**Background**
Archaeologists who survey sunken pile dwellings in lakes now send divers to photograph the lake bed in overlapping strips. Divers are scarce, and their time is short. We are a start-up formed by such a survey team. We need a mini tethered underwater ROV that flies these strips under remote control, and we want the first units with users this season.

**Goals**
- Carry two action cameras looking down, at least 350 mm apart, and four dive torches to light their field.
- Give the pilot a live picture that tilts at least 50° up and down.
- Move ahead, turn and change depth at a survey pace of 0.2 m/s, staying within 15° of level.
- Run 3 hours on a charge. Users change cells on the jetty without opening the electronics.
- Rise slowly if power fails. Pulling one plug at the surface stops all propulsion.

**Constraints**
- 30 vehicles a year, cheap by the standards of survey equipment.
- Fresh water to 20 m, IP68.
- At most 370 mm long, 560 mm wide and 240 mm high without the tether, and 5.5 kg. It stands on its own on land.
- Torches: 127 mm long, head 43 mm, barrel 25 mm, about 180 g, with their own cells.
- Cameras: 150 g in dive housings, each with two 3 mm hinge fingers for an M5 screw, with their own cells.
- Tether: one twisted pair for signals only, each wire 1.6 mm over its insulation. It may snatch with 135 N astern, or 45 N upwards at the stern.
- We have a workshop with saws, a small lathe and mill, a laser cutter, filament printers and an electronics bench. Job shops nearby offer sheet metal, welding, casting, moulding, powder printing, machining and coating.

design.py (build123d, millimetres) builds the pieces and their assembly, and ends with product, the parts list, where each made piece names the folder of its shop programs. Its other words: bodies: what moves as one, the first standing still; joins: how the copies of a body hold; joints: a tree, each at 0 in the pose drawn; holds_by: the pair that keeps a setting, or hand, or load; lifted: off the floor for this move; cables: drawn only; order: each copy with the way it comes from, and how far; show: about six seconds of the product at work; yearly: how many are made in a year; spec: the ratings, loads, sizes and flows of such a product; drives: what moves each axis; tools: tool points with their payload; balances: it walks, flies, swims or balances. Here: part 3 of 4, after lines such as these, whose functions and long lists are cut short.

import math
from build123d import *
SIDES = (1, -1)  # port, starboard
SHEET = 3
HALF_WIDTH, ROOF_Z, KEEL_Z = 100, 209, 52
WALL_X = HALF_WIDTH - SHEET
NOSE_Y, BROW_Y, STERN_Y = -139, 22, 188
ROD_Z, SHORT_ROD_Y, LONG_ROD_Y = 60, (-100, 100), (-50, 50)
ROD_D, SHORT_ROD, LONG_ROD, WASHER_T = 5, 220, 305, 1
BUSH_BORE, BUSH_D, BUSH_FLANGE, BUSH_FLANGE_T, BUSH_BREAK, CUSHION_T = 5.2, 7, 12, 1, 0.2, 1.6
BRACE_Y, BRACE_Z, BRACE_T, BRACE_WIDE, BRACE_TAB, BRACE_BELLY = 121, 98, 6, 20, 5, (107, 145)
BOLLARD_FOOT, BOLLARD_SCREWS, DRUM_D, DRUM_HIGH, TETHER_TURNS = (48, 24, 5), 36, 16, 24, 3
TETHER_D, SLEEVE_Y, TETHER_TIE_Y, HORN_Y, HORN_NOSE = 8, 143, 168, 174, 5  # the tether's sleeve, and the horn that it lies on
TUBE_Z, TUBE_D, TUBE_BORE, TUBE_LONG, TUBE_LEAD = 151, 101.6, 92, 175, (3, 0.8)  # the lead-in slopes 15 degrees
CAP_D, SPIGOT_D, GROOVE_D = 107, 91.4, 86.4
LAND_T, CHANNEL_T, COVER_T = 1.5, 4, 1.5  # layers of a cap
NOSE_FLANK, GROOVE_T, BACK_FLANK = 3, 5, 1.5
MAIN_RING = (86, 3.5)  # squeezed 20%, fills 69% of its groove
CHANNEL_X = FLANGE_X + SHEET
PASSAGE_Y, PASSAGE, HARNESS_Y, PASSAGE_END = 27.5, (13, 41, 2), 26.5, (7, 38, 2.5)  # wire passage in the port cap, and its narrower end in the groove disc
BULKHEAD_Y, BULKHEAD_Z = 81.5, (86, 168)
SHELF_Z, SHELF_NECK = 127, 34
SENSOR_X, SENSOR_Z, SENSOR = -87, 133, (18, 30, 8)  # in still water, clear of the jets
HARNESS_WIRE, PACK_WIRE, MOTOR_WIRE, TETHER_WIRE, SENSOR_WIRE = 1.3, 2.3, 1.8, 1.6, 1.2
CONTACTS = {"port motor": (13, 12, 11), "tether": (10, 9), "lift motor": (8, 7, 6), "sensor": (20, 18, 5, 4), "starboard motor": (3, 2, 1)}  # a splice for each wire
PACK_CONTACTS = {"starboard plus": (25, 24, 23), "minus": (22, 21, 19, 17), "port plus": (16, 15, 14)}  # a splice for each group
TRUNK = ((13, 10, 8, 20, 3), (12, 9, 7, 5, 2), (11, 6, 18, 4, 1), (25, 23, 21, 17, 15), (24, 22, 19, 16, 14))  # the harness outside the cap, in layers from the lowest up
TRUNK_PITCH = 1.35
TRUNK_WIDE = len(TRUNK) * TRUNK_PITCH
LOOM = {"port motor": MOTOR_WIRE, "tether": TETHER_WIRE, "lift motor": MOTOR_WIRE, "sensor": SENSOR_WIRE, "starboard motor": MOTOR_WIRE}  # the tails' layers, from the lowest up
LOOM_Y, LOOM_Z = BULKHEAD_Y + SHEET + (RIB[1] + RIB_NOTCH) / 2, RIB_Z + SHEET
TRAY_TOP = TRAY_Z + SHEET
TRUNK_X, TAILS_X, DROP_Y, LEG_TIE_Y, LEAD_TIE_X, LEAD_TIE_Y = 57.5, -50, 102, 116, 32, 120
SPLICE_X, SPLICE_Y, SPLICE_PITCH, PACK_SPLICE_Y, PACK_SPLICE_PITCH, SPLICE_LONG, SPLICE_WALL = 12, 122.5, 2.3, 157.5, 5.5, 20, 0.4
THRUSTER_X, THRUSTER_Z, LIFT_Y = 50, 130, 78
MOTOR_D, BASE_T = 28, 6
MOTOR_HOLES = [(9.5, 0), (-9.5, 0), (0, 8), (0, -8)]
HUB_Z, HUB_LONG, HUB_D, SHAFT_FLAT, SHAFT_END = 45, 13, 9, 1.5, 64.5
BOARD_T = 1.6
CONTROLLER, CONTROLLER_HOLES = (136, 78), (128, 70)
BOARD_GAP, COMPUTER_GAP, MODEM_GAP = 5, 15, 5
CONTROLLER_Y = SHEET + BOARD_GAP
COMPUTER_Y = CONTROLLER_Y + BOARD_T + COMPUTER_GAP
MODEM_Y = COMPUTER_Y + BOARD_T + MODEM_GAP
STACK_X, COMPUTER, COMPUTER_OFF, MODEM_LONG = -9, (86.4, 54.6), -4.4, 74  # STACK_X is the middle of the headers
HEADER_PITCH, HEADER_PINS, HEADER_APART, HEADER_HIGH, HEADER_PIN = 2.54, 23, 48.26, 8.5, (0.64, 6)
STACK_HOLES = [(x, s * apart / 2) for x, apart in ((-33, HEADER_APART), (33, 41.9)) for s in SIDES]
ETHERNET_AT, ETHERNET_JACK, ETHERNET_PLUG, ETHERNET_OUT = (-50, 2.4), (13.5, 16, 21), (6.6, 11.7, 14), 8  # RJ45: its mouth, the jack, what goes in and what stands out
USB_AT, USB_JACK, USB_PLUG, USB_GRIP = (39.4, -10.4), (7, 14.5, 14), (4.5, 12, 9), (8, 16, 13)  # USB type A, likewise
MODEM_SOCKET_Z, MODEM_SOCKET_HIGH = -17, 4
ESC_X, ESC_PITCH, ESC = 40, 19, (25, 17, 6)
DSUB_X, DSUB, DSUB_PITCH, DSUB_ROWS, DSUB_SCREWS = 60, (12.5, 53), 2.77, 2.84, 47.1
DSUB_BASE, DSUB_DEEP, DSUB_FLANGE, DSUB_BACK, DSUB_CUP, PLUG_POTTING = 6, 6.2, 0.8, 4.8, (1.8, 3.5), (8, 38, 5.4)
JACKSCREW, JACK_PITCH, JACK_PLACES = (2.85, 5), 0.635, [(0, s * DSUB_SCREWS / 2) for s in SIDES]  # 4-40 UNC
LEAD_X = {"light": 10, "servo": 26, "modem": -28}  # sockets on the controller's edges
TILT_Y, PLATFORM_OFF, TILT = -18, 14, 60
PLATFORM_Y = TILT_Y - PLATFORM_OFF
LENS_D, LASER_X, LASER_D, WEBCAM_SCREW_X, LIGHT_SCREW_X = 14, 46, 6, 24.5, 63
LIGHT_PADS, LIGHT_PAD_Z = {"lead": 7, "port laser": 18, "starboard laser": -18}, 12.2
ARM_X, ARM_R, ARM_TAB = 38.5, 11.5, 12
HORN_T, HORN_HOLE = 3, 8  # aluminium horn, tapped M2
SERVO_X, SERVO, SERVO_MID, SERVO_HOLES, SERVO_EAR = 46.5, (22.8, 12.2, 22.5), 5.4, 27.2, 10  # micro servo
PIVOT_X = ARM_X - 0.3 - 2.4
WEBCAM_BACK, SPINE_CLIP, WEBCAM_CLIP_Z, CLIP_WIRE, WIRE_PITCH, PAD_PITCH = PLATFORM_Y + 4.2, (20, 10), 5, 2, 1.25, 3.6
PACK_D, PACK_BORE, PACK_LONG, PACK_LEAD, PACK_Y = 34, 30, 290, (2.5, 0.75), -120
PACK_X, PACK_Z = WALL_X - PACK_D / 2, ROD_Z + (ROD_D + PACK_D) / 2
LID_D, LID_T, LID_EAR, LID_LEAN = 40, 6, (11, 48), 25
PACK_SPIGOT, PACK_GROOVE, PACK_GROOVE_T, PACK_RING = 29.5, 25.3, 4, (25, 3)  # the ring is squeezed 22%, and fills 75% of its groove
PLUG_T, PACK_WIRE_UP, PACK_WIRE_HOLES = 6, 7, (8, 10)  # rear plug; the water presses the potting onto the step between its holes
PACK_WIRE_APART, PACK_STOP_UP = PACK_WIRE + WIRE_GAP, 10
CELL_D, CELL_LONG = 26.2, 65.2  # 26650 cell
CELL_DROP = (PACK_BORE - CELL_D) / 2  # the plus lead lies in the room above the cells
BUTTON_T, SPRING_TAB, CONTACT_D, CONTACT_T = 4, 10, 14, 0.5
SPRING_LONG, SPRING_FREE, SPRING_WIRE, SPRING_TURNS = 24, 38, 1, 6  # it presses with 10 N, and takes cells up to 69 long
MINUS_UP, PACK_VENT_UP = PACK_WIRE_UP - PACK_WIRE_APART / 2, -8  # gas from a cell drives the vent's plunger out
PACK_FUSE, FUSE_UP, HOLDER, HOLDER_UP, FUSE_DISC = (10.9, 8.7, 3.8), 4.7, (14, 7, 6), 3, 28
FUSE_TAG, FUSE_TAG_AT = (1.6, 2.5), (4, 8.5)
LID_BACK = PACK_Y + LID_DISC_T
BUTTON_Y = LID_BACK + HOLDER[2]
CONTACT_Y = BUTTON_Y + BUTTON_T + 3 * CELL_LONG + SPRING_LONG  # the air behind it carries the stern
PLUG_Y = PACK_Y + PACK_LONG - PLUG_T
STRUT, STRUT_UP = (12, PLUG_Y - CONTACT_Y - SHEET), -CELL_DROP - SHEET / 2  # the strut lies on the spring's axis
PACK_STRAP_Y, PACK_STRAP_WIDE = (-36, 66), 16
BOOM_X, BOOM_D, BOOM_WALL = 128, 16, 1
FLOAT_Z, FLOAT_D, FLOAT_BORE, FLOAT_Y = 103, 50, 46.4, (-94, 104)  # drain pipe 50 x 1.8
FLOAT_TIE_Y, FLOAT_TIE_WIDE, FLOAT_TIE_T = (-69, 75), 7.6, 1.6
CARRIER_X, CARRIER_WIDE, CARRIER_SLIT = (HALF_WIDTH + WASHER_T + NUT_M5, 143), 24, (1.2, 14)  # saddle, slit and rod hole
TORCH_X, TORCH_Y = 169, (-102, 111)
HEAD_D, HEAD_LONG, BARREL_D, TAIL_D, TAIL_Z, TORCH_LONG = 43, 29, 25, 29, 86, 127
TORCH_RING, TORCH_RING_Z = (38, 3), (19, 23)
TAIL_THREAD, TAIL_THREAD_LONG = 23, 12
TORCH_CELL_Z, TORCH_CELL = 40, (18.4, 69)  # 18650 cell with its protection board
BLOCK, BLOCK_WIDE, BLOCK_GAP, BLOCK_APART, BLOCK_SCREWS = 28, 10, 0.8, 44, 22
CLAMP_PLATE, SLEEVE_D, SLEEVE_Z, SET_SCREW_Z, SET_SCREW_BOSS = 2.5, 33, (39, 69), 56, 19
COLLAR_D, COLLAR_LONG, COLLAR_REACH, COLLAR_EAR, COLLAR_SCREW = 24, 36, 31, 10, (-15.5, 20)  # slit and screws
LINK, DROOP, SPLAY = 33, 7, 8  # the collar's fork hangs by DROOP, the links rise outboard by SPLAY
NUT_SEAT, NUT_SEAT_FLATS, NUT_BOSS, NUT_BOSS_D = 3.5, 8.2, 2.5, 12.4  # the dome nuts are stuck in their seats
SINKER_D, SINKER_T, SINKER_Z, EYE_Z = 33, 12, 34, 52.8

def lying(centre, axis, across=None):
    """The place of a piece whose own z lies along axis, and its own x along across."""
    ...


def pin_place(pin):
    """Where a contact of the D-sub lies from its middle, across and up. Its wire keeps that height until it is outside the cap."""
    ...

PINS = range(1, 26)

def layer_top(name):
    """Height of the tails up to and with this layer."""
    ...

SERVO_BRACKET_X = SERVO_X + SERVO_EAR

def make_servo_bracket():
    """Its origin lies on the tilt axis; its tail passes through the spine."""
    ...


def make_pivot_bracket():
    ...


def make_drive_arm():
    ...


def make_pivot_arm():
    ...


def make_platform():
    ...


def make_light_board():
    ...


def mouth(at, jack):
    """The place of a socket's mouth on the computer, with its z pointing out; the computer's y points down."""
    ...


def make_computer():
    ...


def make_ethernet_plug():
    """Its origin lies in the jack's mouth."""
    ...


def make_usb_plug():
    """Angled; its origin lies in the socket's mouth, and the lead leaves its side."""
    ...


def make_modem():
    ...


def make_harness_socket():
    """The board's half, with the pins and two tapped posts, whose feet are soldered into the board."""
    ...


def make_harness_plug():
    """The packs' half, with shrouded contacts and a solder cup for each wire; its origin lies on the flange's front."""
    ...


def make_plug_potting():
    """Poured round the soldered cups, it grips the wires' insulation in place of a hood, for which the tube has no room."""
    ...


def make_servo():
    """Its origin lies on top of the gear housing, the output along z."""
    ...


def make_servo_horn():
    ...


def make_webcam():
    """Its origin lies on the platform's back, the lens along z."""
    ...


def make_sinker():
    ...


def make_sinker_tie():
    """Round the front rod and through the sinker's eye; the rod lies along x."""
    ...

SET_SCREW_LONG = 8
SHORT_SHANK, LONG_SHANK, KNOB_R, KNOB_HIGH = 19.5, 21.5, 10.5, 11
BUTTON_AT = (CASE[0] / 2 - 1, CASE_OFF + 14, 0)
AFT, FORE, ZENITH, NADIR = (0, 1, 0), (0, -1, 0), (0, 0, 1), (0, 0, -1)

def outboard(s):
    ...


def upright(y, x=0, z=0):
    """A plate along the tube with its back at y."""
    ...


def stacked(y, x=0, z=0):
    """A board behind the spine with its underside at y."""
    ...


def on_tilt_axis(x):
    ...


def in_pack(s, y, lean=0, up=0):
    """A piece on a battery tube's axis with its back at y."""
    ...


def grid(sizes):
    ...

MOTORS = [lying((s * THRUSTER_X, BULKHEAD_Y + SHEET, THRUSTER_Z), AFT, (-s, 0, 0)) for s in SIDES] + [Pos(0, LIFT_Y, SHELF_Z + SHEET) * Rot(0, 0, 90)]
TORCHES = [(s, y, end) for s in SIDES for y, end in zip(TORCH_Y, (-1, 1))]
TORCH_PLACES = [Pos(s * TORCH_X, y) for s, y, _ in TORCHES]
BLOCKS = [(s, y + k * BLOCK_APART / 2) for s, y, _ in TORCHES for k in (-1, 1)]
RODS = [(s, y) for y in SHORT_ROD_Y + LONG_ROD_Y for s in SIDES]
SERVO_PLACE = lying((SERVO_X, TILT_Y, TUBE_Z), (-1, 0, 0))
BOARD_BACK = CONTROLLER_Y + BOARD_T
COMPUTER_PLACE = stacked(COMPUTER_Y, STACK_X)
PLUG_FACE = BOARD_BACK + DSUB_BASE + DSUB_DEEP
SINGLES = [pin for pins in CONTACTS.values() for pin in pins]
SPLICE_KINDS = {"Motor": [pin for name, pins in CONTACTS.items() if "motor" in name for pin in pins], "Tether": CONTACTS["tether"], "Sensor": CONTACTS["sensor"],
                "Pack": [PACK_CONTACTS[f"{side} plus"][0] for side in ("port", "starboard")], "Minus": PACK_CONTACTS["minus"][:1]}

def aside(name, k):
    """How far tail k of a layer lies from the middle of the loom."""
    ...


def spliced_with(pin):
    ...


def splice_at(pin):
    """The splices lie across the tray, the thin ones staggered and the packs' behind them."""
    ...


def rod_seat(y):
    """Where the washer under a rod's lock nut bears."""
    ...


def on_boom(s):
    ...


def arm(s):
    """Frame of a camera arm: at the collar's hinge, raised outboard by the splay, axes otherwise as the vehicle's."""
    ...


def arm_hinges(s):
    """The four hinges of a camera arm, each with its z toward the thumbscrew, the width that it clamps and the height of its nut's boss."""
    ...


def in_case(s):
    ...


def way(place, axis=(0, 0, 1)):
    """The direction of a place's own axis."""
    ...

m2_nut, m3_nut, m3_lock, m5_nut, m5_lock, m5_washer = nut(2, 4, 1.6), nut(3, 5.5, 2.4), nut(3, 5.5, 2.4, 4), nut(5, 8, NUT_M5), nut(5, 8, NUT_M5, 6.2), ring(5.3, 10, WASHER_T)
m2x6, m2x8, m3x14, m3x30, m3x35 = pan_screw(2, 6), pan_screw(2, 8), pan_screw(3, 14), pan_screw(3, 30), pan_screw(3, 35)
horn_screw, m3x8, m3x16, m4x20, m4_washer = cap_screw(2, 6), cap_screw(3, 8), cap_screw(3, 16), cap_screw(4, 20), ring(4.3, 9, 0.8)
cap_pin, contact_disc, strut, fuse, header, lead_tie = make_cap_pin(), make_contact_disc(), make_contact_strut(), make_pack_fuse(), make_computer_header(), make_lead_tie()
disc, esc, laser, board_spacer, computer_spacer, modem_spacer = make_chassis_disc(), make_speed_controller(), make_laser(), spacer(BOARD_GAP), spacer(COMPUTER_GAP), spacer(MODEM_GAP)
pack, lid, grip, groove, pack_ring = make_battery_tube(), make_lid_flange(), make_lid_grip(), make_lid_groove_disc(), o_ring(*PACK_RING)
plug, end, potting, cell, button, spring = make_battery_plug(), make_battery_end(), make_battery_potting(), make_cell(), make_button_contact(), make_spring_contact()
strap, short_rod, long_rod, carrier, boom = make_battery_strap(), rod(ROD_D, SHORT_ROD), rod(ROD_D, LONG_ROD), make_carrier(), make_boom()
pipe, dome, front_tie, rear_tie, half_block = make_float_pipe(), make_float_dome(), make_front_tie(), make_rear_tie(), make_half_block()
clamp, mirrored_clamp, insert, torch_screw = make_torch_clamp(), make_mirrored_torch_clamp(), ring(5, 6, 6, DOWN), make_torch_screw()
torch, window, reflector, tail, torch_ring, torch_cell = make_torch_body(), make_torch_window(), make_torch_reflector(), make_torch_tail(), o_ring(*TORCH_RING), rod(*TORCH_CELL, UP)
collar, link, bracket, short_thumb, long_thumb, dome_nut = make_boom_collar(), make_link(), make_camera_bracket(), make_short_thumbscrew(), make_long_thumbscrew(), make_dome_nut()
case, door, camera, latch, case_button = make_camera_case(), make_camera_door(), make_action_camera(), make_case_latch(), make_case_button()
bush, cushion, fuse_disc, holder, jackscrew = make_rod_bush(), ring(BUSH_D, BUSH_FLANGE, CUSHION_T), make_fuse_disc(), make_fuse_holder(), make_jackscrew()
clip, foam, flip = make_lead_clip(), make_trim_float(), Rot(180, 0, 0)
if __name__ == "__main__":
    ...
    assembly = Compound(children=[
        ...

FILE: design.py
        *[stacked(SHEET, x, z) * board_spacer for x, z in grid(CONTROLLER_HOLES)],  # Board spacer
        *[upright(0, x, z) * m3x14 for x, z in grid(CONTROLLER_HOLES)],  # Board screw
        *[stacked(BOARD_BACK, x, z) * m3_nut for x, z in grid(CONTROLLER_HOLES)],  # Board nut
        *[stacked(BOARD_BACK, STACK_X, s * HEADER_APART / 2) * header for s in SIDES],  # Computer header
        COMPUTER_PLACE * make_computer(),  # Computer-1
        COMPUTER_PLACE * mouth(ETHERNET_AT, ETHERNET_JACK) * make_ethernet_plug(),  # Ethernet plug-1
        COMPUTER_PLACE * mouth(USB_AT, USB_JACK) * make_usb_plug(),  # USB plug-1
        stacked(MODEM_Y, STACK_X) * make_modem(),  # Modem-1
        *[stacked(BOARD_BACK, STACK_X + x, z) * computer_spacer for x, z in STACK_HOLES],  # Computer spacer
        *[stacked(COMPUTER_Y + BOARD_T, STACK_X + x, z) * modem_spacer for x, z in STACK_HOLES],  # Modem spacer
        *[stacked(MODEM_Y + BOARD_T, STACK_X + x, z) * m3x30 for x, z in STACK_HOLES],  # Stack screw
        *[upright(CONTROLLER_Y, STACK_X + x, z) * m3_nut for x, z in STACK_HOLES],  # Stack nut
        *[stacked(BOARD_BACK, ESC_X, k * ESC_PITCH) * esc for k in (-1, 0, 1)],  # Speed controller
        stacked(BOARD_BACK, DSUB_X) * make_harness_socket(),  # Harness socket-1
        stacked(PLUG_FACE, DSUB_X) * make_harness_plug(),  # Harness plug-1
        stacked(PLUG_FACE + DSUB_BACK, DSUB_X) * make_plug_potting(),  # Plug potting-1
        *[stacked(PLUG_FACE + DSUB_FLANGE, DSUB_X) * Pos(at) * jackscrew for at in JACK_PLACES],  # Jackscrew
        on_tilt_axis(SERVO_BRACKET_X) * make_servo_bracket(),  # Servo bracket-1
        SERVO_PLACE * make_servo(),  # Servo-1
        SERVO_PLACE * make_servo_horn(),  # Servo horn-1
        *[SERVO_PLACE * Pos(SERVO_MID + s * SERVO_HOLES / 2, 0, -SERVO_EAR - SHEET) * flip * m2x8 for s in SIDES],  # Servo screw
        *[SERVO_PLACE * Pos(SERVO_MID + s * SERVO_HOLES / 2, 0, 2.5 - SERVO_EAR) * Rot(0, 0, 90) * m2_nut for s in SIDES],  # Servo nut
        on_tilt_axis(ARM_X) * make_drive_arm(),  # Drive arm-1
        *[lying((ARM_X, TILT_Y, TUBE_Z + s * HORN_HOLE), (-1, 0, 0)) * horn_screw for s in SIDES],  # Horn screw
        on_tilt_axis(-PIVOT_X) * make_pivot_bracket(),  # Pivot bracket-1
        on_tilt_axis(-ARM_X - SHEET) * make_pivot_arm(),  # Pivot arm-1
        on_tilt_axis(-ARM_X - SHEET - 0.3) * flip * m3x16,  # Pivot screw-1
        on_tilt_axis(-PIVOT_X) * flip * m3_nut,  # Pivot nut-1
        on_tilt_axis(SHEET - PIVOT_X) * m3_lock,  # Pivot lock nut-1
        upright(PLATFORM_Y) * make_platform(),  # Platform-1
        upright(PLATFORM_Y - SHEET) * make_light_board(),  # Light board-1
        upright(PLATFORM_Y) * make_webcam(),  # Webcam-1
        *[upright(PLATFORM_Y - SHEET, s * WEBCAM_SCREW_X) * m2x6 for s in SIDES],  # Webcam screw
        *[place * clip for place in (upright(0, *SPINE_CLIP), stacked(WEBCAM_BACK, LIGHT_PADS["lead"], WEBCAM_CLIP_Z))],  # Lead clip
        *[upright(PLATFORM_Y - SHEET, s * LASER_X) * laser for s in SIDES],  # Laser
        *[upright(PLATFORM_Y - SHEET - BOARD_T, s * LIGHT_SCREW_X) * m2x8 for s in SIDES],  # Light screw
        *[stacked(PLATFORM_Y, s * LIGHT_SCREW_X) * m2_nut for s in SIDES],  # Light nut
        *[in_pack(s, PACK_Y + PACK_LONG) * pack for s in SIDES],  # Battery tube
        *[in_pack(s, PACK_Y, LID_LEAN) * lid for s in SIDES],  # Lid flange
        *[in_pack(s, PACK_Y - LID_T, LID_LEAN) * lying((-SHEET / 2, 0, 0), (1, 0, 0)) * grip for s in SIDES],  # Lid grip
        *[in_pack(s, LID_BACK) * groove for s in SIDES],  # Lid groove disc
        *[in_pack(s, LID_BACK - NOSE_FLANK - PACK_GROOVE_T / 2) * pack_ring for s in SIDES],  # Lid O-ring
        *[in_pack(s, BUTTON_Y) * fuse_disc for s in SIDES],  # Fuse disc
        *[in_pack(s, BUTTON_Y) * holder for s in SIDES],  # Fuse holder
        *[in_pack(s, BUTTON_Y - HOLDER[2] / 2, up=FUSE_UP) * fuse for s in SIDES],  # Pack fuse
        *[in_pack(s, BUTTON_Y) * Rot(0, 0, -math.degrees(math.atan2(*FUSE_TAG_AT))) * Rot(0, 180, 0) * button for s in SIDES],  # Button contact
        *[in_pack(s, BUTTON_Y + BUTTON_T + k * CELL_LONG, up=-CELL_DROP) * cell for s in SIDES for k in (1, 2, 3)],  # Cell

        *[in_pack(s, CONTACT_Y, up=-CELL_DROP) * spring for s in SIDES],  # Spring contact
        *[in_pack(s, CONTACT_Y + SHEET) * contact_disc for s in SIDES],  # Contact disc
        *[Pos(s * PACK_X, CONTACT_Y + SHEET, PACK_Z + STRUT_UP) * strut for s in SIDES],  # Contact strut
        *[in_pack(s, PLUG_Y + PLUG_T) * plug for s in SIDES],  # Battery plug
        *[lying((s * PACK_X, PACK_Y + PACK_LONG + (1 + s) * SHEET / 2, PACK_Z), (0, -s, 0), outboard(s)) * end for s in SIDES],  # Battery end
        *[in_pack(s, PLUG_Y + PLUG_T + SHEET, up=PACK_WIRE_UP) * potting for s in SIDES],  # Battery potting
        *[lying((s * PACK_X, y, PACK_Z), (0, -s, 0), outboard(s)) * strap for s in SIDES for y in PACK_STRAP_Y],  # Battery strap
        *[lying((SHORT_ROD / 2, y, ROD_Z), (1, 0, 0)) * short_rod for y in SHORT_ROD_Y],  # Short rod
        *[lying((LONG_ROD / 2, y, ROD_Z), (1, 0, 0)) * long_rod for y in LONG_ROD_Y],  # Long rod
        *[lying((s * (WALL_X - CUSHION_T), y, ROD_Z), outboard(s)) * bush for s, y in RODS],  # Rod bush
        *[lying((s * (WALL_X - CUSHION_T), y, ROD_Z), outboard(s)) * cushion for s, y in RODS],  # Rubber washer
        *[lying((s * (WALL_X - CUSHION_T - BUSH_FLANGE_T), y, ROD_Z), outboard(-s)) * m5_nut for s, y in RODS],  # Inner nut
        *[lying((s * HALF_WIDTH, y, ROD_Z), outboard(s)) * m5_washer for s, y in RODS if y in LONG_ROD_Y],  # Shell washer
        *[lying((s * (HALF_WIDTH + WASHER_T), y, ROD_Z), outboard(s)) * m5_nut for s, y in RODS if y in LONG_ROD_Y],  # Outer nut
        *[lying((s * rod_seat(y), y, ROD_Z), outboard(s)) * m5_washer for s, y in RODS],  # Rod washer
        *[lying((s * (rod_seat(y) + WASHER_T), y, ROD_Z), outboard(s)) * m5_lock for s, y in RODS],  # Rod lock nut
        lying((0, SHORT_ROD_Y[0], SINKER_Z), FORE) * make_sinker(),  # Sinker-1
        Pos(0, SHORT_ROD_Y[0], ROD_Z) * make_sinker_tie(),  # Sinker tie-1
        *[lying((s * BOOM_X, y + s * CARRIER_WIDE / 2, ROD_Z), (0, -s, 0), outboard(s)) * carrier for s in SIDES for y in LONG_ROD_Y],  # Carrier
        *[Pos(s * BOOM_X, 0, ROD_Z) * boom for s in SIDES],  # Boom
        *[lying((s * BOOM_X, FLOAT_Y[0], FLOAT_Z), AFT) * pipe for s in SIDES],  # Float pipe
        *[lying((s * BOOM_X, y, FLOAT_Z), out) * dome for s in SIDES for y, out in zip(FLOAT_Y, (FORE, AFT))],  # Float dome
        *[lying((s * BOOM_X, FLOAT_TIE_Y[0], ROD_Z), (0, -s, 0), outboard(s)) * front_tie for s in SIDES],  # Front float tie
        *[lying((s * BOOM_X, FLOAT_TIE_Y[1], ROD_Z), (0, -s, 0), outboard(s)) * rear_tie for s in SIDES],  # Rear float tie
        *[lying((s * BOOM_X, y, ROD_Z), FORE, outboard(k * s)) * half_block for s, y in BLOCKS for k in SIDES],  # Half block
        *[lying((s * (BOOM_X + BLOCK / 2 + CLAMP_PLATE), y, ROD_Z + k * BLOCK_SCREWS / 2), outboard(s)) * m3x35 for s, y in BLOCKS for k in SIDES],  # Block screw
        *[lying((s * (BOOM_X - BLOCK / 2), y, ROD_Z + k * BLOCK_SCREWS / 2), outboard(-s)) * m3_lock for s, y in BLOCKS for k in SIDES],  # Block nut
        *[Pos(s * TORCH_X, y) * Rot(0, 0, 90 + 90 * e) * clamp for s, y, e in TORCHES if s != e],  # Torch clamp
        *[Pos(s * TORCH_X, y) * Rot(0, 0, 90 + 90 * e) * mirrored_clamp for s, y, e in TORCHES if s == e],  # Mirrored torch clamp
        *[lying((s * TORCH_X, y + e * SET_SCREW_BOSS, SET_SCREW_Z), (0, e, 0)) * insert for s, y, e in TORCHES],  # Clamp insert
        *[lying((s * TORCH_X, y + e * (BARREL_D / 2 + SET_SCREW_LONG), SET_SCREW_Z), (0, e, 0)) * torch_screw for s, y, e in TORCHES],  # Torch screw
        *[t * torch for t in TORCH_PLACES],  # Torch body
        *[t * window for t in TORCH_PLACES],  # Torch window
        *[t * reflector for t in TORCH_PLACES],  # Torch reflector
        *[t * Pos(0, 0, TORCH_CELL_Z) * torch_cell for t in TORCH_PLACES],  # Torch cell
        *[t * tail for t in TORCH_PLACES],  # Torch tail
        *[t * Pos(0, 0, z) * torch_ring for t in TORCH_PLACES for z in TORCH_RING_Z],  # Torch ring
        *[on_boom(s) * Rot(0, 90 - 90 * s, 0) * collar for s in SIDES],  # Boom collar
        *[on_boom(s) * Pos(s * COLLAR_SCREW[0], k * COLLAR_SCREW[1] / 2, -COLLAR_EAR / 2) * flip * m3x16 for s in SIDES for k in SIDES],  # Collar screw
        *[on_boom(s) * Pos(s * COLLAR_SCREW[0], k * COLLAR_SCREW[1] / 2, COLLAR_EAR / 2) * Rot(0, 0, 90) * m3_lock for s in SIDES for k in SIDES],  # Collar nut
        *[arm(s) * place * link for s in SIDES for place in (lying((0, 0, 0), ZENITH, outboard(s)), lying((s * LINK, 0, 0), outboard(s), FORE))],  # Link
        *[arm(s) * lying((s * LINK, -LINK, 0), (1, 0, 0)) * bracket for s in SIDES],  # Camera bracket
        *[hinge * Pos(0, 0, wide / 2) * short_thumb for s in SIDES for hinge, wide, _ in arm_hinges(s)[:3]],  # Short thumbscrew
        *[hinge * Pos(0, 0, wide / 2) * long_thumb for s in SIDES for hinge, wide, _ in arm_hinges(s)[3:]],  # Long thumbscrew
        *[hinge * Pos(0, 0, NUT_SEAT - boss - wide / 2) * flip * dome_nut for s in SIDES for hinge, wide, boss in arm_hinges(s)],  # Dome nut
        *[in_case(s) * case for s in SIDES],  # Camera case
        *[in_case(s) * door for s in SIDES],  # Camera door
        *[in_case(s) * camera for s in SIDES],  # Action camera
        *[in_case(s) * latch for s in SIDES],  # Case latch
        *[in_case(s) * lying(BUTTON_AT, (1, 0, 0)) * case_button for s in SIDES],  # Case button
    ])


# ---------------------------------------------------------------- cables

def lead(d, finish, corners, moving=0):
    """A cable along straight runs, bent at each corner; its first `moving` corners ride on the camera platform."""
    points = [Vector(c) for c in corners]
    runs = [b - a for a, b in zip(points, points[1:])]
    wants = [0, *[3.1 * d * math.tan(math.radians(a.get_angle(b)) / 2) for a, b in zip(runs, runs[1:])], 0]
    through = []
    for k, run in enumerate(runs):
        share = min(1, run.length / (wants[k] + wants[k + 1] or 1))
        ends = [(k, points[k] + run.normalized() * wants[k] * share), (k + 1, points[k + 1] - run.normalized() * wants[k + 1] * share)]
        for corner, point in ends[:1 if (ends[1][1] - ends[0][1]).length < 0.5 else 2]:
            through.append(["platform" if corner < moving else "hull", [round(v, 2) for v in point], [round(v, 3) for v in run.normalized()]])
    return {"d": d, "finish": finish, "through": through}


def curve(d, finish, points):
    """A cable that lies in a smooth curve through the points."""
    near = [Vector(points[min(k + 1, len(points) - 1)]) - Vector(points[max(k - 1, 0)]) for k in range(len(points))]
    return {"d": d, "finish": finish, "through": [["hull", [round(v, 1) for v in p], [round(v, 3) for v in n.normalized()]] for p, n in zip(points, near)]}


def wound(place, radius, sweep, rise):
    """The way of a cable that is wound about a place's z axis, from its x axis on."""
    steps, heading = round(sweep / 45), Vector(0, math.radians(sweep) * radius, rise).normalized()
    points = [place * Rot(0, 0, sweep * k / steps) * Pos(radius, 0, rise * k / steps) for k in range(steps + 1)]
    return [["hull", [round(v, 2) for v in at.position], way(at, heading)] for at in points]


def beside(corners, off):
    """The corners of a wire that lies off the middle of a bundle with square bends; the last corner only gives the heading."""
    points, off = [Vector(c) for c in corners], Vector(off)
    runs, own = [(b - a).normalized() for a, b in zip(points, points[1:])], [points[0] + off]
    for point, before, after in zip(points[1:], runs, runs[1:]):
        inside = off.dot(after)
        own.append(point + off - before * inside)
        off -= (before + after) * inside
    return own


FOLD = [(50, 36), (50, 27), (36, 27), (36, 39), (70.5, 39)]  # x and y of the 90 mm of free harness between plug and cap, which let the cap come off by 65 mm
OUT_X, LOOP_X, LOOP_Y, LOOP_Z, GATE_X, TRUNK_Z = CHANNEL_X + CHANNEL_T / 2, 75, 70, 190, 90, LOOM_Z + TRUNK_WIDE / 2
TRUNK_WAY = [(OUT_X, LOOP_Y, TUBE_Z), (OUT_X, LOOP_Y, LOOP_Z), (LOOP_X, LOOP_Y, LOOP_Z), (LOOP_X, LOOP_Y, TRUNK_Z), (GATE_X, LOOP_Y, TRUNK_Z), (GATE_X, LOOM_Y, TRUNK_Z), (TRUNK_X, LOOM_Y, TRUNK_Z),
             *[(TRUNK_X, y, z) for y, z in ((DROP_Y + TRUNK_WIDE / 2, TRUNK_Z), (DROP_Y + TRUNK_WIDE / 2, TRAY_TOP + TRUNK_WIDE / 2), (SPLICE_Y, TRAY_TOP + TRUNK_WIDE / 2))]]
COIL_Y, PACK_TURN_Y = BUTTON_Y + CONTACT_T + PACK_WIRE / 2, PACK_Y + PACK_LONG + 13


def harness_wire(pin, finish):
    """From its cup over a flat fold to the potted cap, out between the pads, over a service loop, through the bulkhead's corner and down to its splice.
    The loop lies shut in between cradle, shell and bulkhead; it lets the housing be drawn 80 mm forward and opened."""
    across, up = pin_place(pin)
    layer = next(k for k, pins in enumerate(TRUNK) if pin in pins)
    trunk = beside(TRUNK_WAY, Vector(2 - layer, 2 - TRUNK[layer].index(pin), 0) * TRUNK_PITCH)
    flat = [(DSUB_X + across, PLUG_FACE + DSUB_BACK + DSUB_CUP[1]), (DSUB_X + across, FOLD[0][1]), *FOLD, (FOLD[-1][0], HARNESS_Y + across), (OUT_X, HARNESS_Y + across),
            (OUT_X, CAP_D / 2), (trunk[0].X, CAP_D / 2 + 8), (trunk[0].X, trunk[0].Y)]
    abreast, end = [other for other in TRUNK[layer] if other in spliced_with(pin)], splice_at(pin)
    if pin not in SINGLES:  # the packs' wires enter their splices in two layers
        end += Vector(0, abreast.index(pin) - (len(abreast) - 1) / 2, layer - 3.5) * TRUNK_PITCH
    return lead(HARNESS_WIRE, finish, [*[(x, y, TUBE_Z + up) for x, y in flat], *trunk[1:], (trunk[-1].X, end.Y, trunk[-1].Z), (TRUNK_X - 10, end.Y, trunk[-1].Z), (LEAD_TIE_X + 5, end.Y, end.Z), end])


def in_loom(name, k, x, y=None):
    """Tail k of a layer on the rib, or at that height beside it."""
    return x, y or LOOM_Y + aside(name, k), LOOM_Z + layer_top(name) - LOOM[name] / 2


def loom_wire(name, k, finish, onward):
    """From its splice up onto the rib, and on to where it belongs."""
    x, end, high = TAILS_X + aside(name, k), splice_at(CONTACTS[name][k]), layer_top(name) - LOOM[name] / 2
    return lead(LOOM[name], finish, [end, (-LEAD_TIE_X - 3, end.Y, end.Z), (x, end.Y, TRAY_TOP + high), (x, DROP_Y + high, TRAY_TOP + high), in_loom(name, k, x, DROP_Y + high), *onward])


def motor_wire(s, k):
    name, y = "port motor" if s > 0 else "starboard motor", BULKHEAD_Y + SHEET + BASE_T / 2
    x = s * THRUSTER_X + aside(name, k)
    onward = [in_loom(name, k, TAILS_X + aside(name, k)), in_loom(name, k, x)] if s > 0 else [in_loom(name, k, x, y)]
    return loom_wire(name, k, "black rubber", [*onward, (x, y, THRUSTER_Z - MOTOR_D / 2)])


def lift_wire(k):
    name, z, base = "lift motor", SHELF_Z + SHEET + BASE_T / 2, LIFT_Y + MOTOR_D / 2
    x = -1.2 * aside(name, k)
    return loom_wire(name, k, "black rubber", [in_loom(name, k, TAILS_X + aside(name, k)), in_loom(name, k, x), (x, base + 9, z), (x, base, z)])


def sensor_wire(k, finish):
    off, y = aside("sensor", k), BULKHEAD_Y - SENSOR[2] / 2
    return loom_wire("sensor", k, finish, [*[in_loom("sensor", k, x + off, LOOM_Y - off) for x in (TAILS_X, SENSOR_X)], in_loom("sensor", k, SENSOR_X + off, y),
                                           (SENSOR_X + off, y, SENSOR_Z - SENSOR[1] / 2)])


def tether_wire(k, finish):
    """Up from the rib, round the bollard from its foot to its top, and into the sleeve."""
    radius, off = (DRUM_D + TETHER_WIRE) / 2 + 0.1, aside("tether", k)
    sweep = 360 * TETHER_TURNS + math.degrees(math.asin(radius / (SLEEVE_Y - BRACE_Y)))
    rise = (2 * TETHER_WIRE + 0.1) * sweep / 360
    low = THRUSTER_Z - rise - off
    start = loom_wire("tether", k, finish, [in_loom("tether", k, TAILS_X + off), in_loom("tether", k, radius - off), in_loom("tether", k, radius - off, LOOM_Y + 9),
                                            (radius - off, BRACE_Y - 14, low), (radius - off, BRACE_Y - 9, low)])
    turns = wound(Pos(0, BRACE_Y, low), radius, sweep, rise)
    return {**start, "through": [*start["through"], *turns, ["hull", [0, SLEEVE_Y, round(THRUSTER_Z - off, 2)], turns[-1][2]]]}


def lid_coil(x):
    """One loose turn between the lid and the first cell lets the lid come off; it ends on the fuse holder's tag."""
    turn = [(12.6 - 0.45 * k, math.radians(50 + 42 * k)) for k in range(7)]
    return [*[(x + radius * math.sin(angle), COIL_Y, PACK_Z + radius * math.cos(angle)) for radius, angle in turn], (x - FUSE_TAG_AT[0], COIL_Y, PACK_Z + FUSE_TAG_AT[1])]


def battery_lead(s, plus):
    """From its splice up into the pack, where the minus lead ends on the spring's tab. The port pair first turns back along the tray's end."""
    end = splice_at(PACK_CONTACTS[f"{'port' if s > 0 else 'starboard'} plus" if plus else "minus"][0]) + Vector(0, 0 if plus else s * PACK_WIRE / 2, 0)
    x, y, z = s * PACK_X, PACK_TURN_Y + (0 if plus else PACK_WIRE), PACK_Z + MINUS_UP + plus * PACK_WIRE_APART
    back, foot, over_cells = -SPLICE_X + plus * PACK_WIRE, s * (LEAD_TIE_X + 7), PACK_Z - CELL_DROP + (CELL_D + PACK_WIRE) / 2 + 0.1
    on_tray = [(back, end.Y, end.Z), (back, y, end.Z), (foot, y, end.Z)] if s > 0 else [(foot, end.Y, end.Z)]
    inside = [(x, PLUG_Y - 5, z), (x, PLUG_Y - 25, over_cells), (x, COIL_Y, over_cells), *lid_coil(x)] if plus else [(x, CONTACT_Y, z)]
    return lead(PACK_WIRE, "red plastic" if plus else "black rubber", [end, *on_tray, (x - s * 14, y, z), (x, y, z), *inside])


def braid(s, d=1.5):
    """Carries the current past the contact spring, inside its coil."""
    return {"d": d, "finish": "copper", "through": wound(in_pack(s, CONTACT_Y - CONTACT_T - d / 2, up=-CELL_DROP), 4.7, 360, SPRING_LONG - 2 * CONTACT_T - d)}


def inner_lead(d, finish, corners, moving=0):
    return lead(d, finish, [(x, y, TUBE_Z + z) for x, y, z in corners], moving)


OVER_Z, SOCKET_Y, SOCKET_Z = 41.8, BOARD_BACK + 2.4, CONTROLLER[1] / 2 - 1.5
PAD_Y = PLATFORM_Y - SHEET
USB_X, USB_Y, USB_TOP = STACK_X + USB_AT[0] + USB_GRIP[2] / 2, COMPUTER_Y - USB_JACK[0] / 2, USB_AT[1] + USB_GRIP[1] / 2
ETHERNET_X, ETHERNET_Y, MODEM_SOCKET_Y = STACK_X + ETHERNET_AT[0] - ETHERNET_OUT, COMPUTER_Y - ETHERNET_JACK[0] / 2, MODEM_Y + BOARD_T + MODEM_SOCKET_HIGH / 2
SLEEVE = curve(TETHER_D, "black rubber", [*[(0, y, THRUSTER_Z) for y in (SLEEVE_Y, TETHER_TIE_Y, HORN_Y, STERN_Y)], (3, 245, 122), (14, 308, 102), (38, 360, 86), (75, 384, 79), (121, 384, 67),
                                          (178, 362, 46), (225, 345, 22), (252, 336, 6)])
SENSOR_COLOURS, TETHER_COLOURS = ("red plastic", "black plastic", "white plastic", "blue plastic"), ("red plastic", "yellow plastic")
COLOURS = {**dict(zip(CONTACTS["sensor"], SENSOR_COLOURS)), **dict(zip(CONTACTS["tether"], TETHER_COLOURS)),
           **{pin: "red plastic" for name, pins in PACK_CONTACTS.items() if "plus" in name for pin in pins}}
PAIR = [(252, 336), (270, 332), (287, 320), (300, 301), (310, 279), (317, 256), (323, 231), (327, 205), (330, 179)]


def over_spine(socket, k):
    """Wire k of a three-wire lead crosses the spine's top edge into its socket."""
    return [(LEAD_X[socket] + k * WIRE_PITCH, y, z) for y, z in ((-5, OVER_Z), (SOCKET_Y, OVER_Z), (SOCKET_Y, SOCKET_Z))]


def servo_wire(k, finish):
    return inner_lead(0.9, finish, [*[(x, k * WIRE_PITCH - 6, z) for x, z in ((68, SERVO[1] / 2), (68, 17), (44, 22))], *over_spine("servo", k)])


def light_wire(k, finish):
    """From its pad through the clip on the webcam, in a slack loop to the clip on the spine."""
    pad, near, far, y = LIGHT_PADS["lead"] + k * PAD_PITCH, LIGHT_PADS["lead"] + k * WIRE_PITCH, SPINE_CLIP[0] + k * WIRE_PITCH, WEBCAM_BACK + CLIP_WIRE
    moving = inner_lead(0.9, finish, [(pad, PAD_Y, LIGHT_PAD_Z), (near, y, LIGHT_PAD_Z), (near, y, 1)], 3)
    fixed = inner_lead(0.9, finish, [(far, -CLIP_WIRE, -1), (far, -CLIP_WIRE, 18), *over_spine("light", k)])
    return {**moving, "through": moving["through"] + fixed["through"]}


def laser_wire(s, k, finish):
    pad, y = LIGHT_PADS["port laser" if s > 0 else "starboard laser"] + k * PAD_PITCH / 2, -27 - s * k * WIRE_PITCH / 2
    return inner_lead(0.8, finish, [(s * LASER_X, y, LASER_D / 2 - 0.1), (s * LASER_X, y, 13.5), (pad, y, LIGHT_PAD_Z), (pad, PAD_Y, LIGHT_PAD_Z)], 4)


def strand(finish, phase):
    """One wire of the twisted pair on the floor."""
    return curve(1.6, finish, [(x + 2 * math.cos(k * 1.7 + phase), y, (6 if k == 0 else 3) + 1.5 * math.sin(k * 1.7 + phase)) for k, (x, y) in enumerate(PAIR)])


# Rails: 9.6 V from two packs of three LiFePO4 cells (3.3 Ah each), 24 A peak. Each pack has a 20 A fuse at its plus button, 1.5 mm2 leads,
#   and three D-sub contacts and wires for its plus; their common minus has four.
#   On the controller an ideal diode for each pack keeps it from being charged by the other, and blocks cells that are put in backwards; then come the power switch and the shunt.
#   Behind them two 3 kW suppressor diodes take what the thrusters give back as they brake (1.7 J at most), and hold the rail under 15 V.
#   5 V, 2 A from the controller's step-down converter: microcontroller, computer, servo, webcam. 3.3 V, 0.6 A from its regulator: modem, depth sensor.
# Thrusters: 7.3 A peak each, from a 12 A reversible speed controller, by one D-sub contact (7.5 A) and one wire a phase, which carry 6 A rms. No brakes, no encoders.
# Servo: 5 V through a 1.1 A resettable fuse, pulse from the microcontroller, three wires. Webcam: USB lead to the computer.
# Lights (0.24 A) and lasers (40 mA): 9.6 V through a 0.5 A resettable fuse and series resistors, two low-side switches, three wires.
# Depth and attitude sensor: I2C at 3.3 V to the computer, four wires. Tether: a pair to the modem, which its flat Ethernet lead joins to the computer.
# Stop: the topside 5 V on the tether holds the power switch closed; pulling it cuts all drives. Torches and action cameras have their own cells.
# Cap, packs, motors, sensor and tether are finished apart, each with its own tails. They are soldered and sleeved last, drawn out astern of the shell while no tie is on yet,
#   and then laid on the tray and tied down; to change one, the ties and its splices are cut and made anew.
CABLES = [
    *[harness_wire(pin, COLOURS.get(pin, "black plastic")) for pin in PINS],
    *[motor_wire(s, k) for s in SIDES for k in range(3)], *[lift_wire(k) for k in range(3)],
    *[battery_lead(s, plus) for s in SIDES for plus in (True, False)], *[braid(s) for s in SIDES],
    *[sensor_wire(k, finish) for k, finish in enumerate(SENSOR_COLOURS)], *[tether_wire(k, finish) for k, finish in enumerate(TETHER_COLOURS)],
    {**SLEEVE, "through": SLEEVE["through"][:-1]}, {"d": TETHER_D + 1, "finish": "black plastic", "through": SLEEVE["through"][-2:]},  # the sleeve and its heat-shrunk end
    strand("red plastic", 0), strand("yellow plastic", math.pi),
    *[servo_wire(k, finish) for k, finish in zip((-1, 0, 1), ("brown plastic", "red plastic", "orange plastic"))],
    *[light_wire(k, finish) for k, finish in zip((-1, 0, 1), ("red plastic", "black plastic", "blue plastic"))],
    *[laser_wire(s, k, finish) for s in SIDES for k, finish in zip((-1, 1), ("red plastic", "black plastic"))],
    inner_lead(2, "white plastic", [(-14, PLATFORM_Y + 6.6, 0), (-14, TILT_Y, 0), (2, TILT_Y, 0), (2, -7, 24), (-5, -7, OVER_Z), (-5, 14, OVER_Z), (10, USB_Y, 33),
                                    (USB_X, USB_Y, 33), (USB_X, USB_Y, USB_TOP)], 2),
    *[inner_lead(0.9, finish, [(LEAD_X["modem"] + (k - 1.5) * WIRE_PITCH, y, z) for y, z in ((SOCKET_Y, -SOCKET_Z), (SOCKET_Y, -43), (MODEM_SOCKET_Y, -27.5), (MODEM_SOCKET_Y, MODEM_SOCKET_Z))])
      for k, finish in enumerate(("yellow plastic", "yellow plastic", "black plastic", "red plastic"))],
    inner_lead(1.5, "grey plastic", [(x, y, ETHERNET_AT[1]) for x, y in ((ETHERNET_X, ETHERNET_Y), (ETHERNET_X - 5, ETHERNET_Y), (ETHERNET_X - 5, MODEM_SOCKET_Y), (STACK_X - MODEM_LONG / 2, MODEM_SOCKET_Y))]),
]


# ---------------------------------------------------------------- product

def copies(name, *numbers):
    return [f"{name}-{n}" for n in numbers]


def made(name, material, finish):
    return {name: {"folder": name.lower().replace(" ", "_"), "material": material, "finish": finish}}


def unit(what, material, finish, grams, *threads, **more):
    return {"bought": what, "material": material, "finish": finish, "grams": grams, **({"threads": list(threads)} if threads else {}), **more}


def thread(male, d, pitch, start, end):
    return {"male": male, "d": d, "pitch": pitch, "from": list(start), "to": list(end)}


def stainless(what):
    return {"bought": what, "material": "stainless steel 316", "finish": "stainless steel"}


def put(names, direction=None, travel=30):
    return {"put": [names] if isinstance(names, str) else names, **({"from": list(direction), "travel": travel} if direction else {})}


def in_place(name, how="threaded"):
    return {"put": [name], "in_place": how}


def group(name, *steps):
    return {"group": name, "steps": list(steps)}


CLEAR = ["Bulkhead", "Bulkhead rib", "Splice tray", "Cradle", "Motor shelf", "Main tube", "Port flange", "Port groove disc", "Starboard flange",
         "Starboard groove disc", "Cap spacer", "Cap pad", "Cap pin", "Spine", "Chassis disc", "Servo bracket", "Pivot bracket", "Drive arm", "Pivot arm", "Platform",
         "Battery tube", "Lid flange", "Lid grip", "Lid groove disc", "Fuse disc", "Contact disc", "Contact strut", "Battery plug", "Battery end"]
MADE = [*[(name, "acrylic", "clear") for name in CLEAR], *[(name, "acrylic", "#e9edf0 plastic") for name in ("Shell", "Stern brace", "Cap cover", "Port land", "Starboard land")],
        ("Controller", "FR4", "#1c5a80 plastic"), ("Light board", "FR4", "#1c5a80 plastic"), ("Float pipe", "PVC", "#8b8b92 plastic"), ("Float dome", "PVC", "#232326 plastic"),
        ("Boom", "aluminium 6061-T6", "#17171b paint"), ("Rod bush", "stainless steel 316", "stainless steel"), ("Carrier", "PA12", "#4aa3c4 plastic"),
        *[(name, "PA12", "#3cb52e plastic") for name in ("Boom collar", "Camera bracket")],
        *[(name, "PA12", "#232326 plastic") for name in ("Half block", "Torch clamp", "Mirrored torch clamp", "Link", "Tether bollard")]]
MOTOR_UNIT = "flooded brushless outrunner motor, 28 mm, 700 rpm/V, 9.6 V 7.3 A, lacquered winding, stainless shaft"
SERVO_UNIT = "micro servo 5 V, 180 degrees of travel, metal gears, 0.25 N m"
TORCH_UNIT = "LED dive torch 3.7 V 8 W, with a low setting of 2.4 W, head and barrel, 100 m"
CAMERA_UNIT = "action camera with its own cell in a dive housing"
PIECES = {
    **{name: entry for row in MADE for name, entry in made(*row).items()},
    "Depth sensor": unit("potted depth and attitude sensor 3.3 V, I2C", "epoxy", "black plastic", 8),
    "Motor base": unit(MOTOR_UNIT, "aluminium 6061-T6", "#17171b paint", 10, *[thread(False, 3, 0.5, (x, y, 0), (x, y, BASE_T)) for x, y in MOTOR_HOLES]),
    "Motor winding": unit(MOTOR_UNIT, "copper", "copper", 26),
    "Motor bell": unit(MOTOR_UNIT, "stainless steel 316", "blackened steel", 30,
                       thread(True, 4, 0.7, (0, 0, SHAFT_END), (0, 0, HUB_Z + HUB_LONG - 2))),
    "Bearing outer ring": stainless("BEARING 684"), "Bearing inner ring": stainless("BEARING 684"), "Snap ring": stainless("DIN6799 3.2"),
    "Left propeller": unit("boat propeller 56 mm, three blades, left hand", "PA6-GF30", "black plastic", 4),
    "Right propeller": unit("boat propeller 56 mm, three blades, right hand", "PA6-GF30", "black plastic", 4),
    "Motor screw": stainless("ISO4762 M3x8"),  # with a nylon locking patch, since liquid lockers craze acrylic
    "Propeller nut": stainless("ISO10511 M4"),
    "Bollard screw": stainless("ISO4762 M4x20"), "Bollard washer": stainless("ISO7089 M4"), "Bollard nut": stainless("ISO10511 M4"),
    "Trim float": unit("block of rigid closed-cell buoyancy foam, 80 kg/m3, for 50 m", "foam", "white plastic", 3),
    **{f"{name} splice": unit(f"glue-lined heat-shrink sleeve {size} mm, shrinks 3 to 1, {SPLICE_LONG} long", "LDPE", "black plastic", grams)
       for name, size, grams in (("Pack", 6, 0.2), ("Minus", 9, 0.3), ("Motor", 3, 0.1), ("Tether", 3, 0.1), ("Sensor", 3, 0.1))},
    **{name: unit("cable tie 2.5 x 100", "PA6", "black plastic", 0.2, flexible=True) for name in ("Port loom tie", "Middle loom tie", "Starboard loom tie", "Port tray tie", "Starboard tray tie")},
    "Lead tie": unit("cable tie 2.5 x 200", "PA6", "black plastic", 0.4, flexible=True),
    "Main O-ring": {"bought": "ORING %gx%g" % MAIN_RING, "material": "rubber NBR", "finish": "black rubber"},
    "Lid O-ring": {"bought": "ORING %gx%g" % PACK_RING, "material": "silicone", "finish": "#c9c9c9 rubber"},
    "Torch ring": {"bought": "ORING %gx%g" % TORCH_RING, "material": "silicone", "finish": "#e8502c rubber"},
    "Vent barrel": unit("barrel of a 1 ml syringe, cut short", "PC", "clear", 0.4), "Vent plunger": unit("syringe plunger, cut short", "rubber NBR", "black rubber", 0.3),
    "Cap potting": unit("marine epoxy, poured round the harness", "epoxy", "#d9c9a0 plastic", 4), "Battery potting": unit("marine epoxy, poured round the leads", "epoxy", "#d9c9a0 plastic", 0.5),
    "Tube strap": unit("hook-and-loop strap 13 x 750", "fabric", "black fabric", 12, flexible=True), "Battery strap": unit("hook-and-loop strap 16 x 200", "fabric", "black fabric", 3, flexible=True),
    "Hull tie": unit("cable ties 4.8 x 250, three in a chain", "PA6", "black plastic", 6, flexible=True), "Tether tie": unit("cable tie 4.8 x 120", "PA6", "black plastic", 0.6, flexible=True),
    "Front float tie": unit("cable tie 7.6 x 250", "PA6", "black plastic", 4, flexible=True), "Rear float tie": unit("cable tie 7.6 x 250", "PA6", "black plastic", 4, flexible=True),
    "Sinker tie": unit("cable tie 2.5 x 100", "PA6", "black plastic", 0.3, flexible=True), "Sinker": unit("lead sinker 85 g with a brass eye", "lead", "#85858c steel", 85),
    "Desiccant": unit("silica gel pouch", "fabric", "white fabric", 2),
    "Computer": unit("single-board computer 5 V 2 W", "FR4", "#16181c plastic", 40), "Modem": unit("power-line Ethernet modem 3.3 V 1.5 W, with a flat Ethernet lead", "FR4", "#1f6b3a plastic", 30),
    "Computer header": unit("pin header 2 x 23, 2.54 pitch, body 6.5 high", "PBT-GF30", "black plastic", 4),
    "Ethernet plug": unit("RJ45 plug of the modem's lead", "PC", "clear", 1.5), "USB plug": unit("angled USB-A plug of the webcam's lead", "ABS", "white plastic", 4),
    "Speed controller": unit("reversible brushless speed controller 12 A, 7 to 16 V", "FR4", "#16181c plastic", 8),
    "Harness socket": unit("D-sub connector, 25 pins, male, machined contacts 7.5 A, for boards, with 4-40 posts", "PBT-GF30", "zinc steel", 11,
                           *[thread(False, JACKSCREW[0], JACK_PITCH, (*at, DSUB_BASE + DSUB_DEEP), (*at, DSUB_BASE)) for at in JACK_PLACES]),
    "Harness plug": unit("D-sub plug, 25 pins, female, machined contacts 7.5 A, solder cups for 0.5 mm2", "PBT-GF30", "zinc steel", 11),
    "Plug potting": unit("marine epoxy, poured round the plug's cups", "epoxy", "#d9c9a0 plastic", 1.5),
    "Jackscrew": unit("D-sub locking screw 4-40 UNC x 5", "stainless steel 304", "stainless steel", 0.5, thread(True, JACKSCREW[0], JACK_PITCH, (0, 0, 0), (0, 0, -JACKSCREW[1]))),
    **{name: unit(f"nylon spacer 6 x 3.2 x {long}", "PA6", "white plastic", round(0.023 * long, 2))
       for name, long in (("Board spacer", BOARD_GAP), ("Computer spacer", COMPUTER_GAP), ("Modem spacer", MODEM_GAP))},
    "Board screw": {"bought": "ISO7045 M3x14", "finish": "blackened steel"}, "Board nut": stainless("ISO4032 M3"), "Stack screw": stainless("ISO7045 M3x30"), "Stack nut": stainless("ISO4032 M3"),
    "Servo": unit(SERVO_UNIT, "ABS", "black plastic", 13),
    "Servo horn": unit(SERVO_UNIT, "aluminium 6061-T6", "aluminium", 1.5, *[thread(False, 2, 0.4, (0, s * HORN_HOLE, SERVO_X - ARM_X - SHEET), (0, s * HORN_HOLE, SERVO_X - ARM_X - SHEET - HORN_T)) for s in SIDES]),
    "Servo screw": stainless("ISO7045 M2x8"), "Servo nut": stainless("ISO4032 M2"), "Horn screw": stainless("ISO4762 M2x6"),
    "Pivot screw": stainless("ISO4762 M3x16"), "Pivot nut": stainless("ISO4032 M3"), "Pivot lock nut": stainless("ISO10511 M3"),
    "Webcam": unit("HD webcam module, USB 5 V 1 W", "FR4", "black plastic", 12, *[thread(False, 2, 0.4, (s * WEBCAM_SCREW_X, 0, 0), (s * WEBCAM_SCREW_X, 0, -4.2)) for s in SIDES]),
    "Webcam screw": {"bought": "ISO7045 M2x6", "finish": "blackened steel"}, "Light screw": {"bought": "ISO7045 M2x8", "finish": "blackened steel"}, "Light nut": stainless("ISO4032 M2"),
    "Lead clip": unit("self-adhesive cable clip", "PA6", "white plastic", 0.2),
    "Laser": unit("laser diode module 650 nm, 1 mW, 3 V 20 mA", "brass C360", "brass", 1.5),
    "Cell": unit("LiFePO4 cell 26650, 3.2 V 3.3 Ah", "steel DC01", "#dcdcd8 plastic", 87),
    "Pack fuse": unit("low-profile mini blade fuse 20 A, 32 V, breaks 1000 A", "PA6", "yellow plastic", 0.4),
    "Fuse holder": unit("holder for a low-profile mini blade fuse, 30 A, with two solder tags", "PA6-GF30", "black plastic", 1),
    "Button contact": unit("battery button contact, nickel plated", "brass C260", "nickel", 1.3),
    "Spring contact": unit(f"battery spring contact 15 A with a copper braid from tip to tab, nickel plated, {SPRING_FREE} mm free", "stainless spring steel 301", "nickel", 3, flexible=True),
    "Short rod": stainless(f"ROD M5x{SHORT_ROD}"), "Long rod": stainless(f"ROD M5x{LONG_ROD}"),  # grade A4-70: the long ones carry the hull on land
    "Inner nut": stainless("ISO4032 M5"), "Outer nut": stainless("ISO4032 M5"), "Shell washer": stainless("ISO7089 M5"),
    "Rubber washer": unit(f"EPDM washer {BUSH_D} x {BUSH_FLANGE} x 2, 70 Shore A", "rubber EPDM", "black rubber", 0.2),
    "Rod washer": stainless("ISO7089 M5"), "Rod lock nut": stainless("ISO7040 M5"),
    "Block screw": stainless("ISO7045 M3x35"), "Block nut": stainless("ISO10511 M3"), "Collar screw": stainless("ISO4762 M3x16"), "Collar nut": stainless("ISO10511 M3"),
    "Clamp insert": {"bought": "INSERT M5x6"}, "Dome nut": stainless("DIN1587 M5"),
    "Torch screw": unit("knurled nylon thumbscrew M5 x 8", "PA6", "black plastic", 1.5, thread(True, 5, 0.8, (0, 0, 0), (0, 0, -SET_SCREW_LONG))),

    "Torch body": unit(TORCH_UNIT, "aluminium 6061-T6", "#17171b paint", 80, thread(True, TAIL_THREAD, 1, (0, 0, TAIL_Z + TAIL_THREAD_LONG), (0, 0, TAIL_Z))),
    "Torch window": unit(TORCH_UNIT, "glass", "clear", 9), "Torch reflector": unit(TORCH_UNIT, "aluminium 6061-T6", "chrome", 11),
    "Torch cell": unit("lithium-ion cell 18650, 3.7 V 3 Ah, protected", "steel DC01", "#2f6fb5 plastic", 48),
    "Torch tail": unit("tail cap of the dive torch, with twist switch and seal", "aluminium 6061-T6", "#17171b paint", 30,
                       thread(False, TAIL_THREAD, 1, (0, 0, TAIL_Z), (0, 0, TAIL_Z + TAIL_THREAD_LONG + 3))),
    "Short thumbscrew": unit("action camera thumbscrew M5, short", "stainless steel 304", "black plastic", 8, thread(True, 5, 0.8, (0, 0, 0), (0, 0, -SHORT_SHANK))),
    "Long thumbscrew": unit("action camera thumbscrew M5, long", "stainless steel 304", "black plastic", 12, thread(True, 5, 0.8, (0, 0, 0), (0, 0, -LONG_SHANK))),
    "Camera case": unit(CAMERA_UNIT, "PC", "clear", 40), "Camera door": unit(CAMERA_UNIT, "PC", "clear", 17), "Action camera": unit(CAMERA_UNIT, "ABS", "#3a3c40 plastic", 84),
    "Case latch": unit(CAMERA_UNIT, "PC", "black plastic", 7), "Case button": unit(CAMERA_UNIT, "stainless steel 316", "stainless steel", 2),
}

THRUSTERS = ("port thruster", "starboard thruster", "vertical thruster")
PROPS = ("Left propeller-1", "Right propeller-1", "Right propeller-2")
SIDE_NAMES = ("Port", "Starboard")
CASE_PARTS = ("Camera case", "Camera door", "Action camera", "Case latch", "Case button")
LOOM_TIE_NAMES = ("Port loom tie-1", "Middle loom tie-1", "Starboard loom tie-1")
TRAY_TIE_NAMES = ("Port tray tie-1", "Starboard tray tie-1", "Lead tie-1", "Lead tie-2")
SPLICES = [name for kind, pins in SPLICE_KINDS.items() for name in copies(f"{kind} splice", *range(1, len(pins) + 1))]
CLAMPS = ("Torch clamp-1", "Mirrored torch clamp-1", "Mirrored torch clamp-2", "Torch clamp-2")
BODIES = {
    "hull": ["Shell-1"],
    **{f"{name} rotor": [f"Motor bell-{n}", *copies("Bearing inner ring", 2 * n - 1, 2 * n), f"Snap ring-{n}", PROPS[n - 1], f"Propeller nut-{n}"] for n, name in enumerate(THRUSTERS, 1)},
    "platform": ["Platform-1", "Drive arm-1", "Pivot arm-1", "Servo horn-1", "Light board-1", "Webcam-1", "Lead clip-2",
                 *[c for name in ("Horn screw", "Webcam screw", "Laser", "Light screw", "Light nut") for c in copies(name, 1, 2)]],
    **{f"{side.lower()} camera": [f"{part}-{n}" for part in CASE_PARTS] for n, side in enumerate(SIDE_NAMES, 1)},
}


def joined(how, *chain):
    return [[a, b, how] for a, b in zip(chain, chain[1:])]


def side_joins(n, side):
    a, b = 2 * n - 1, 2 * n
    return [
        *joined("glue", f"{side} groove disc-1", f"{side} land-1", f"{side} flange-1", f"Cap spacer-{n}", f"Cap cover-{n}"),
        *[j for k in (a, b) for j in joined("glue", f"{side} flange-1", f"Cap pad-{k}", f"Cap cover-{n}")],
        *joined("glue", f"Vent barrel-{n}", f"{side} groove disc-1"), *joined("press", f"Vent plunger-{n}", f"Vent barrel-{n}"),
        *[[pin, f"{side} groove disc-1", "glue"] for pin in copies("Cap pin", a, b)],
        *joined("clamp", f"Carrier-{a}", f"Boom-{n}", f"Carrier-{b}"),
        *[[f"Dome nut-{k}", name, "glue"] for k, name in enumerate((f"Boom collar-{n}", f"Link-{a}", f"Link-{b}", f"Camera bracket-{n}"), 4 * n - 3)],
        *joined("glue", f"Cradle-{n}", "Bulkhead-1"), *joined("glue", f"Chassis disc-{n}", "Spine-1"), *joined("tie", "Tube strap-1", f"{side} flange-1"),
        *joined("glue", f"Lid grip-{n}", f"Lid flange-{n}", f"Lid groove disc-{n}", f"Fuse disc-{n}", f"Button contact-{n}"),
        *joined("press", f"Lid groove disc-{n}", f"Lid O-ring-{n}", f"Battery tube-{n}"), *joined("press", f"{side} groove disc-1", f"Main O-ring-{n}", "Main tube-1"),
        *joined("glue", f"Battery end-{n}", f"Battery tube-{n}", f"Battery plug-{n}", f"Contact strut-{n}", f"Contact disc-{n}", f"Spring contact-{n}"),
        *joined("glue", f"Battery end-{n}", f"Battery potting-{n}", f"Battery plug-{n}"),
        *joined("glue", f"Fuse holder-{n}", f"Fuse disc-{n}"), *joined("solder", f"Button contact-{n}", f"Fuse holder-{n}"), *joined("press", f"Pack fuse-{n}", f"Fuse holder-{n}"),
        *joined("glue", f"Vent barrel-{n + 2}", f"Battery plug-{n}"), *joined("press", f"Vent plunger-{n + 2}", f"Vent barrel-{n + 2}"),
        *[j for k in (a, b) for j in joined("tie", f"Battery tube-{n}", f"Battery strap-{k}", "Shell-1")],
        *joined("glue", f"Float dome-{a}", f"Float pipe-{n}", f"Float dome-{b}"),
        *[j for tie in ("Front", "Rear") for j in joined("tie", f"Float pipe-{n}", f"{tie} float tie-{n}", f"Boom-{n}")],
        *[[f"Cell-{k}", f"Battery tube-{n}", "rests"] for k in range(3 * n - 2, 3 * n + 1)],
        *joined("clamp", f"Boom-{n}", f"Boom collar-{n}", f"Link-{a}", f"Link-{b}", f"Camera bracket-{n}"), *joined("glue", f"Laser-{n}", "Platform-1"),
        *joined("press", f"Case button-{n}", f"Camera case-{n}"),
    ]


# A rotor slides into its motor with the upper bearing on its shaft, and its snap ring keeps it, so that the bell comes off by hand to be rinsed
JOINS = [
    *joined("glue", "Bulkhead rib-1", "Bulkhead-1"), *joined("snap", "Bulkhead-1", "Shell-1"), *joined("snap", "Stern brace-1", "Shell-1"), *joined("glue", "Motor shelf-1", "Bulkhead-1", "Depth sensor-1"),
    *joined("snap", "Splice tray-1", "Shell-1"), *[[name, "Splice tray-1", "tie"] for name in TRAY_TIE_NAMES],
    *joined("tie", "Tether tie-1", "Tether bollard-1"), *[[name, "Bulkhead rib-1", "tie"] for name in LOOM_TIE_NAMES], *[[name, "Shell-1", "glue"] for name in copies("Trim float", 1, 2, 3, 4)],
    *joined("tie", "Hull tie-1", "Shell-1"), *joined("tie", "Cradle-1", "Tube strap-1", "Cradle-2"),
    *[j for n in (1, 2, 3) for j in joined("press", f"Bearing outer ring-{2 * n - 1}", f"Motor base-{n}") + joined("press", f"Bearing inner ring-{2 * n}", f"Motor bell-{n}")],
    *joined("glue", "Cap potting-1", "Port groove disc-1"), *joined("glue", "Servo bracket-1", "Spine-1", "Pivot bracket-1"), *joined("glue", "Drive arm-1", "Platform-1", "Pivot arm-1"),
    *joined("glue", "Lead clip-1", "Spine-1"), *joined("glue", "Lead clip-2", "Webcam-1"),
    *joined("glue", "Desiccant-1", "Spine-1"), *[[name, "Controller-1", "solder"] for name in (*copies("Speed controller", 1, 2, 3), *copies("Computer header", 1, 2), "Harness socket-1")],
    *joined("snap", "Ethernet plug-1", "Computer-1"), *joined("press", "USB plug-1", "Computer-1"),
    *joined("glue", "Plug potting-1", "Harness plug-1"), *joined("tie", "Sinker-1", "Sinker tie-1", "Short rod-1"),
    *[j for n, side in enumerate(SIDE_NAMES, 1) for j in side_joins(n, side)],
    *[[f"Clamp insert-{n}", name, "press"] for n, name in enumerate(CLAMPS, 1)],
    *[[f"Half block-{k}", f"Boom-{(k + 7) // 8}", "clamp"] for k in range(1, 17)],
]


def motor_steps(n):
    place = MOTORS[n - 1]
    up, down = way(place), way(place, NADIR)
    return [group(f"motor {n}", put([f"Motor base-{n}", f"Motor winding-{n}"]),
                  put([f"Bearing outer ring-{2 * n - 1}", f"Bearing inner ring-{2 * n - 1}"], down, 12),
                  group(f"rotor {n}", put(f"Motor bell-{n}"), put([f"Bearing outer ring-{2 * n}", f"Bearing inner ring-{2 * n}"], down, 30)),
                  put(f"@rotor {n}", up, 35), put(f"Snap ring-{n}", way(place * Rot(0, 0, -135), (1, 0, 0)), 22)),
            put(f"@motor {n}", up, 30), put(copies("Motor screw", *range(4 * n - 3, 4 * n + 1)), down, 12), put(PROPS[n - 1], up, 25), put(f"Propeller nut-{n}", up, 12)]


def cap_group(n, s):
    """The layers are cemented on the barrel and the pins; the O-ring is stretched on when all has cured."""
    side, inward, out = SIDE_NAMES[n - 1], outboard(-s), outboard(s)
    return group(f"cap {n}", put(f"{side} groove disc-1"), put([f"Vent barrel-{n}", *copies("Cap pin", 2 * n - 1, 2 * n)], inward),
                 *[put(f"{side} {layer}-1", out) for layer in ("land", "flange")], *([in_place("Cap potting-1", "poured")] if s > 0 else []),
                 put([f"Cap spacer-{n}", *copies("Cap pad", 2 * n - 1, 2 * n)], out), put(f"Cap cover-{n}", out), in_place(f"Main O-ring-{n}", "opened"))
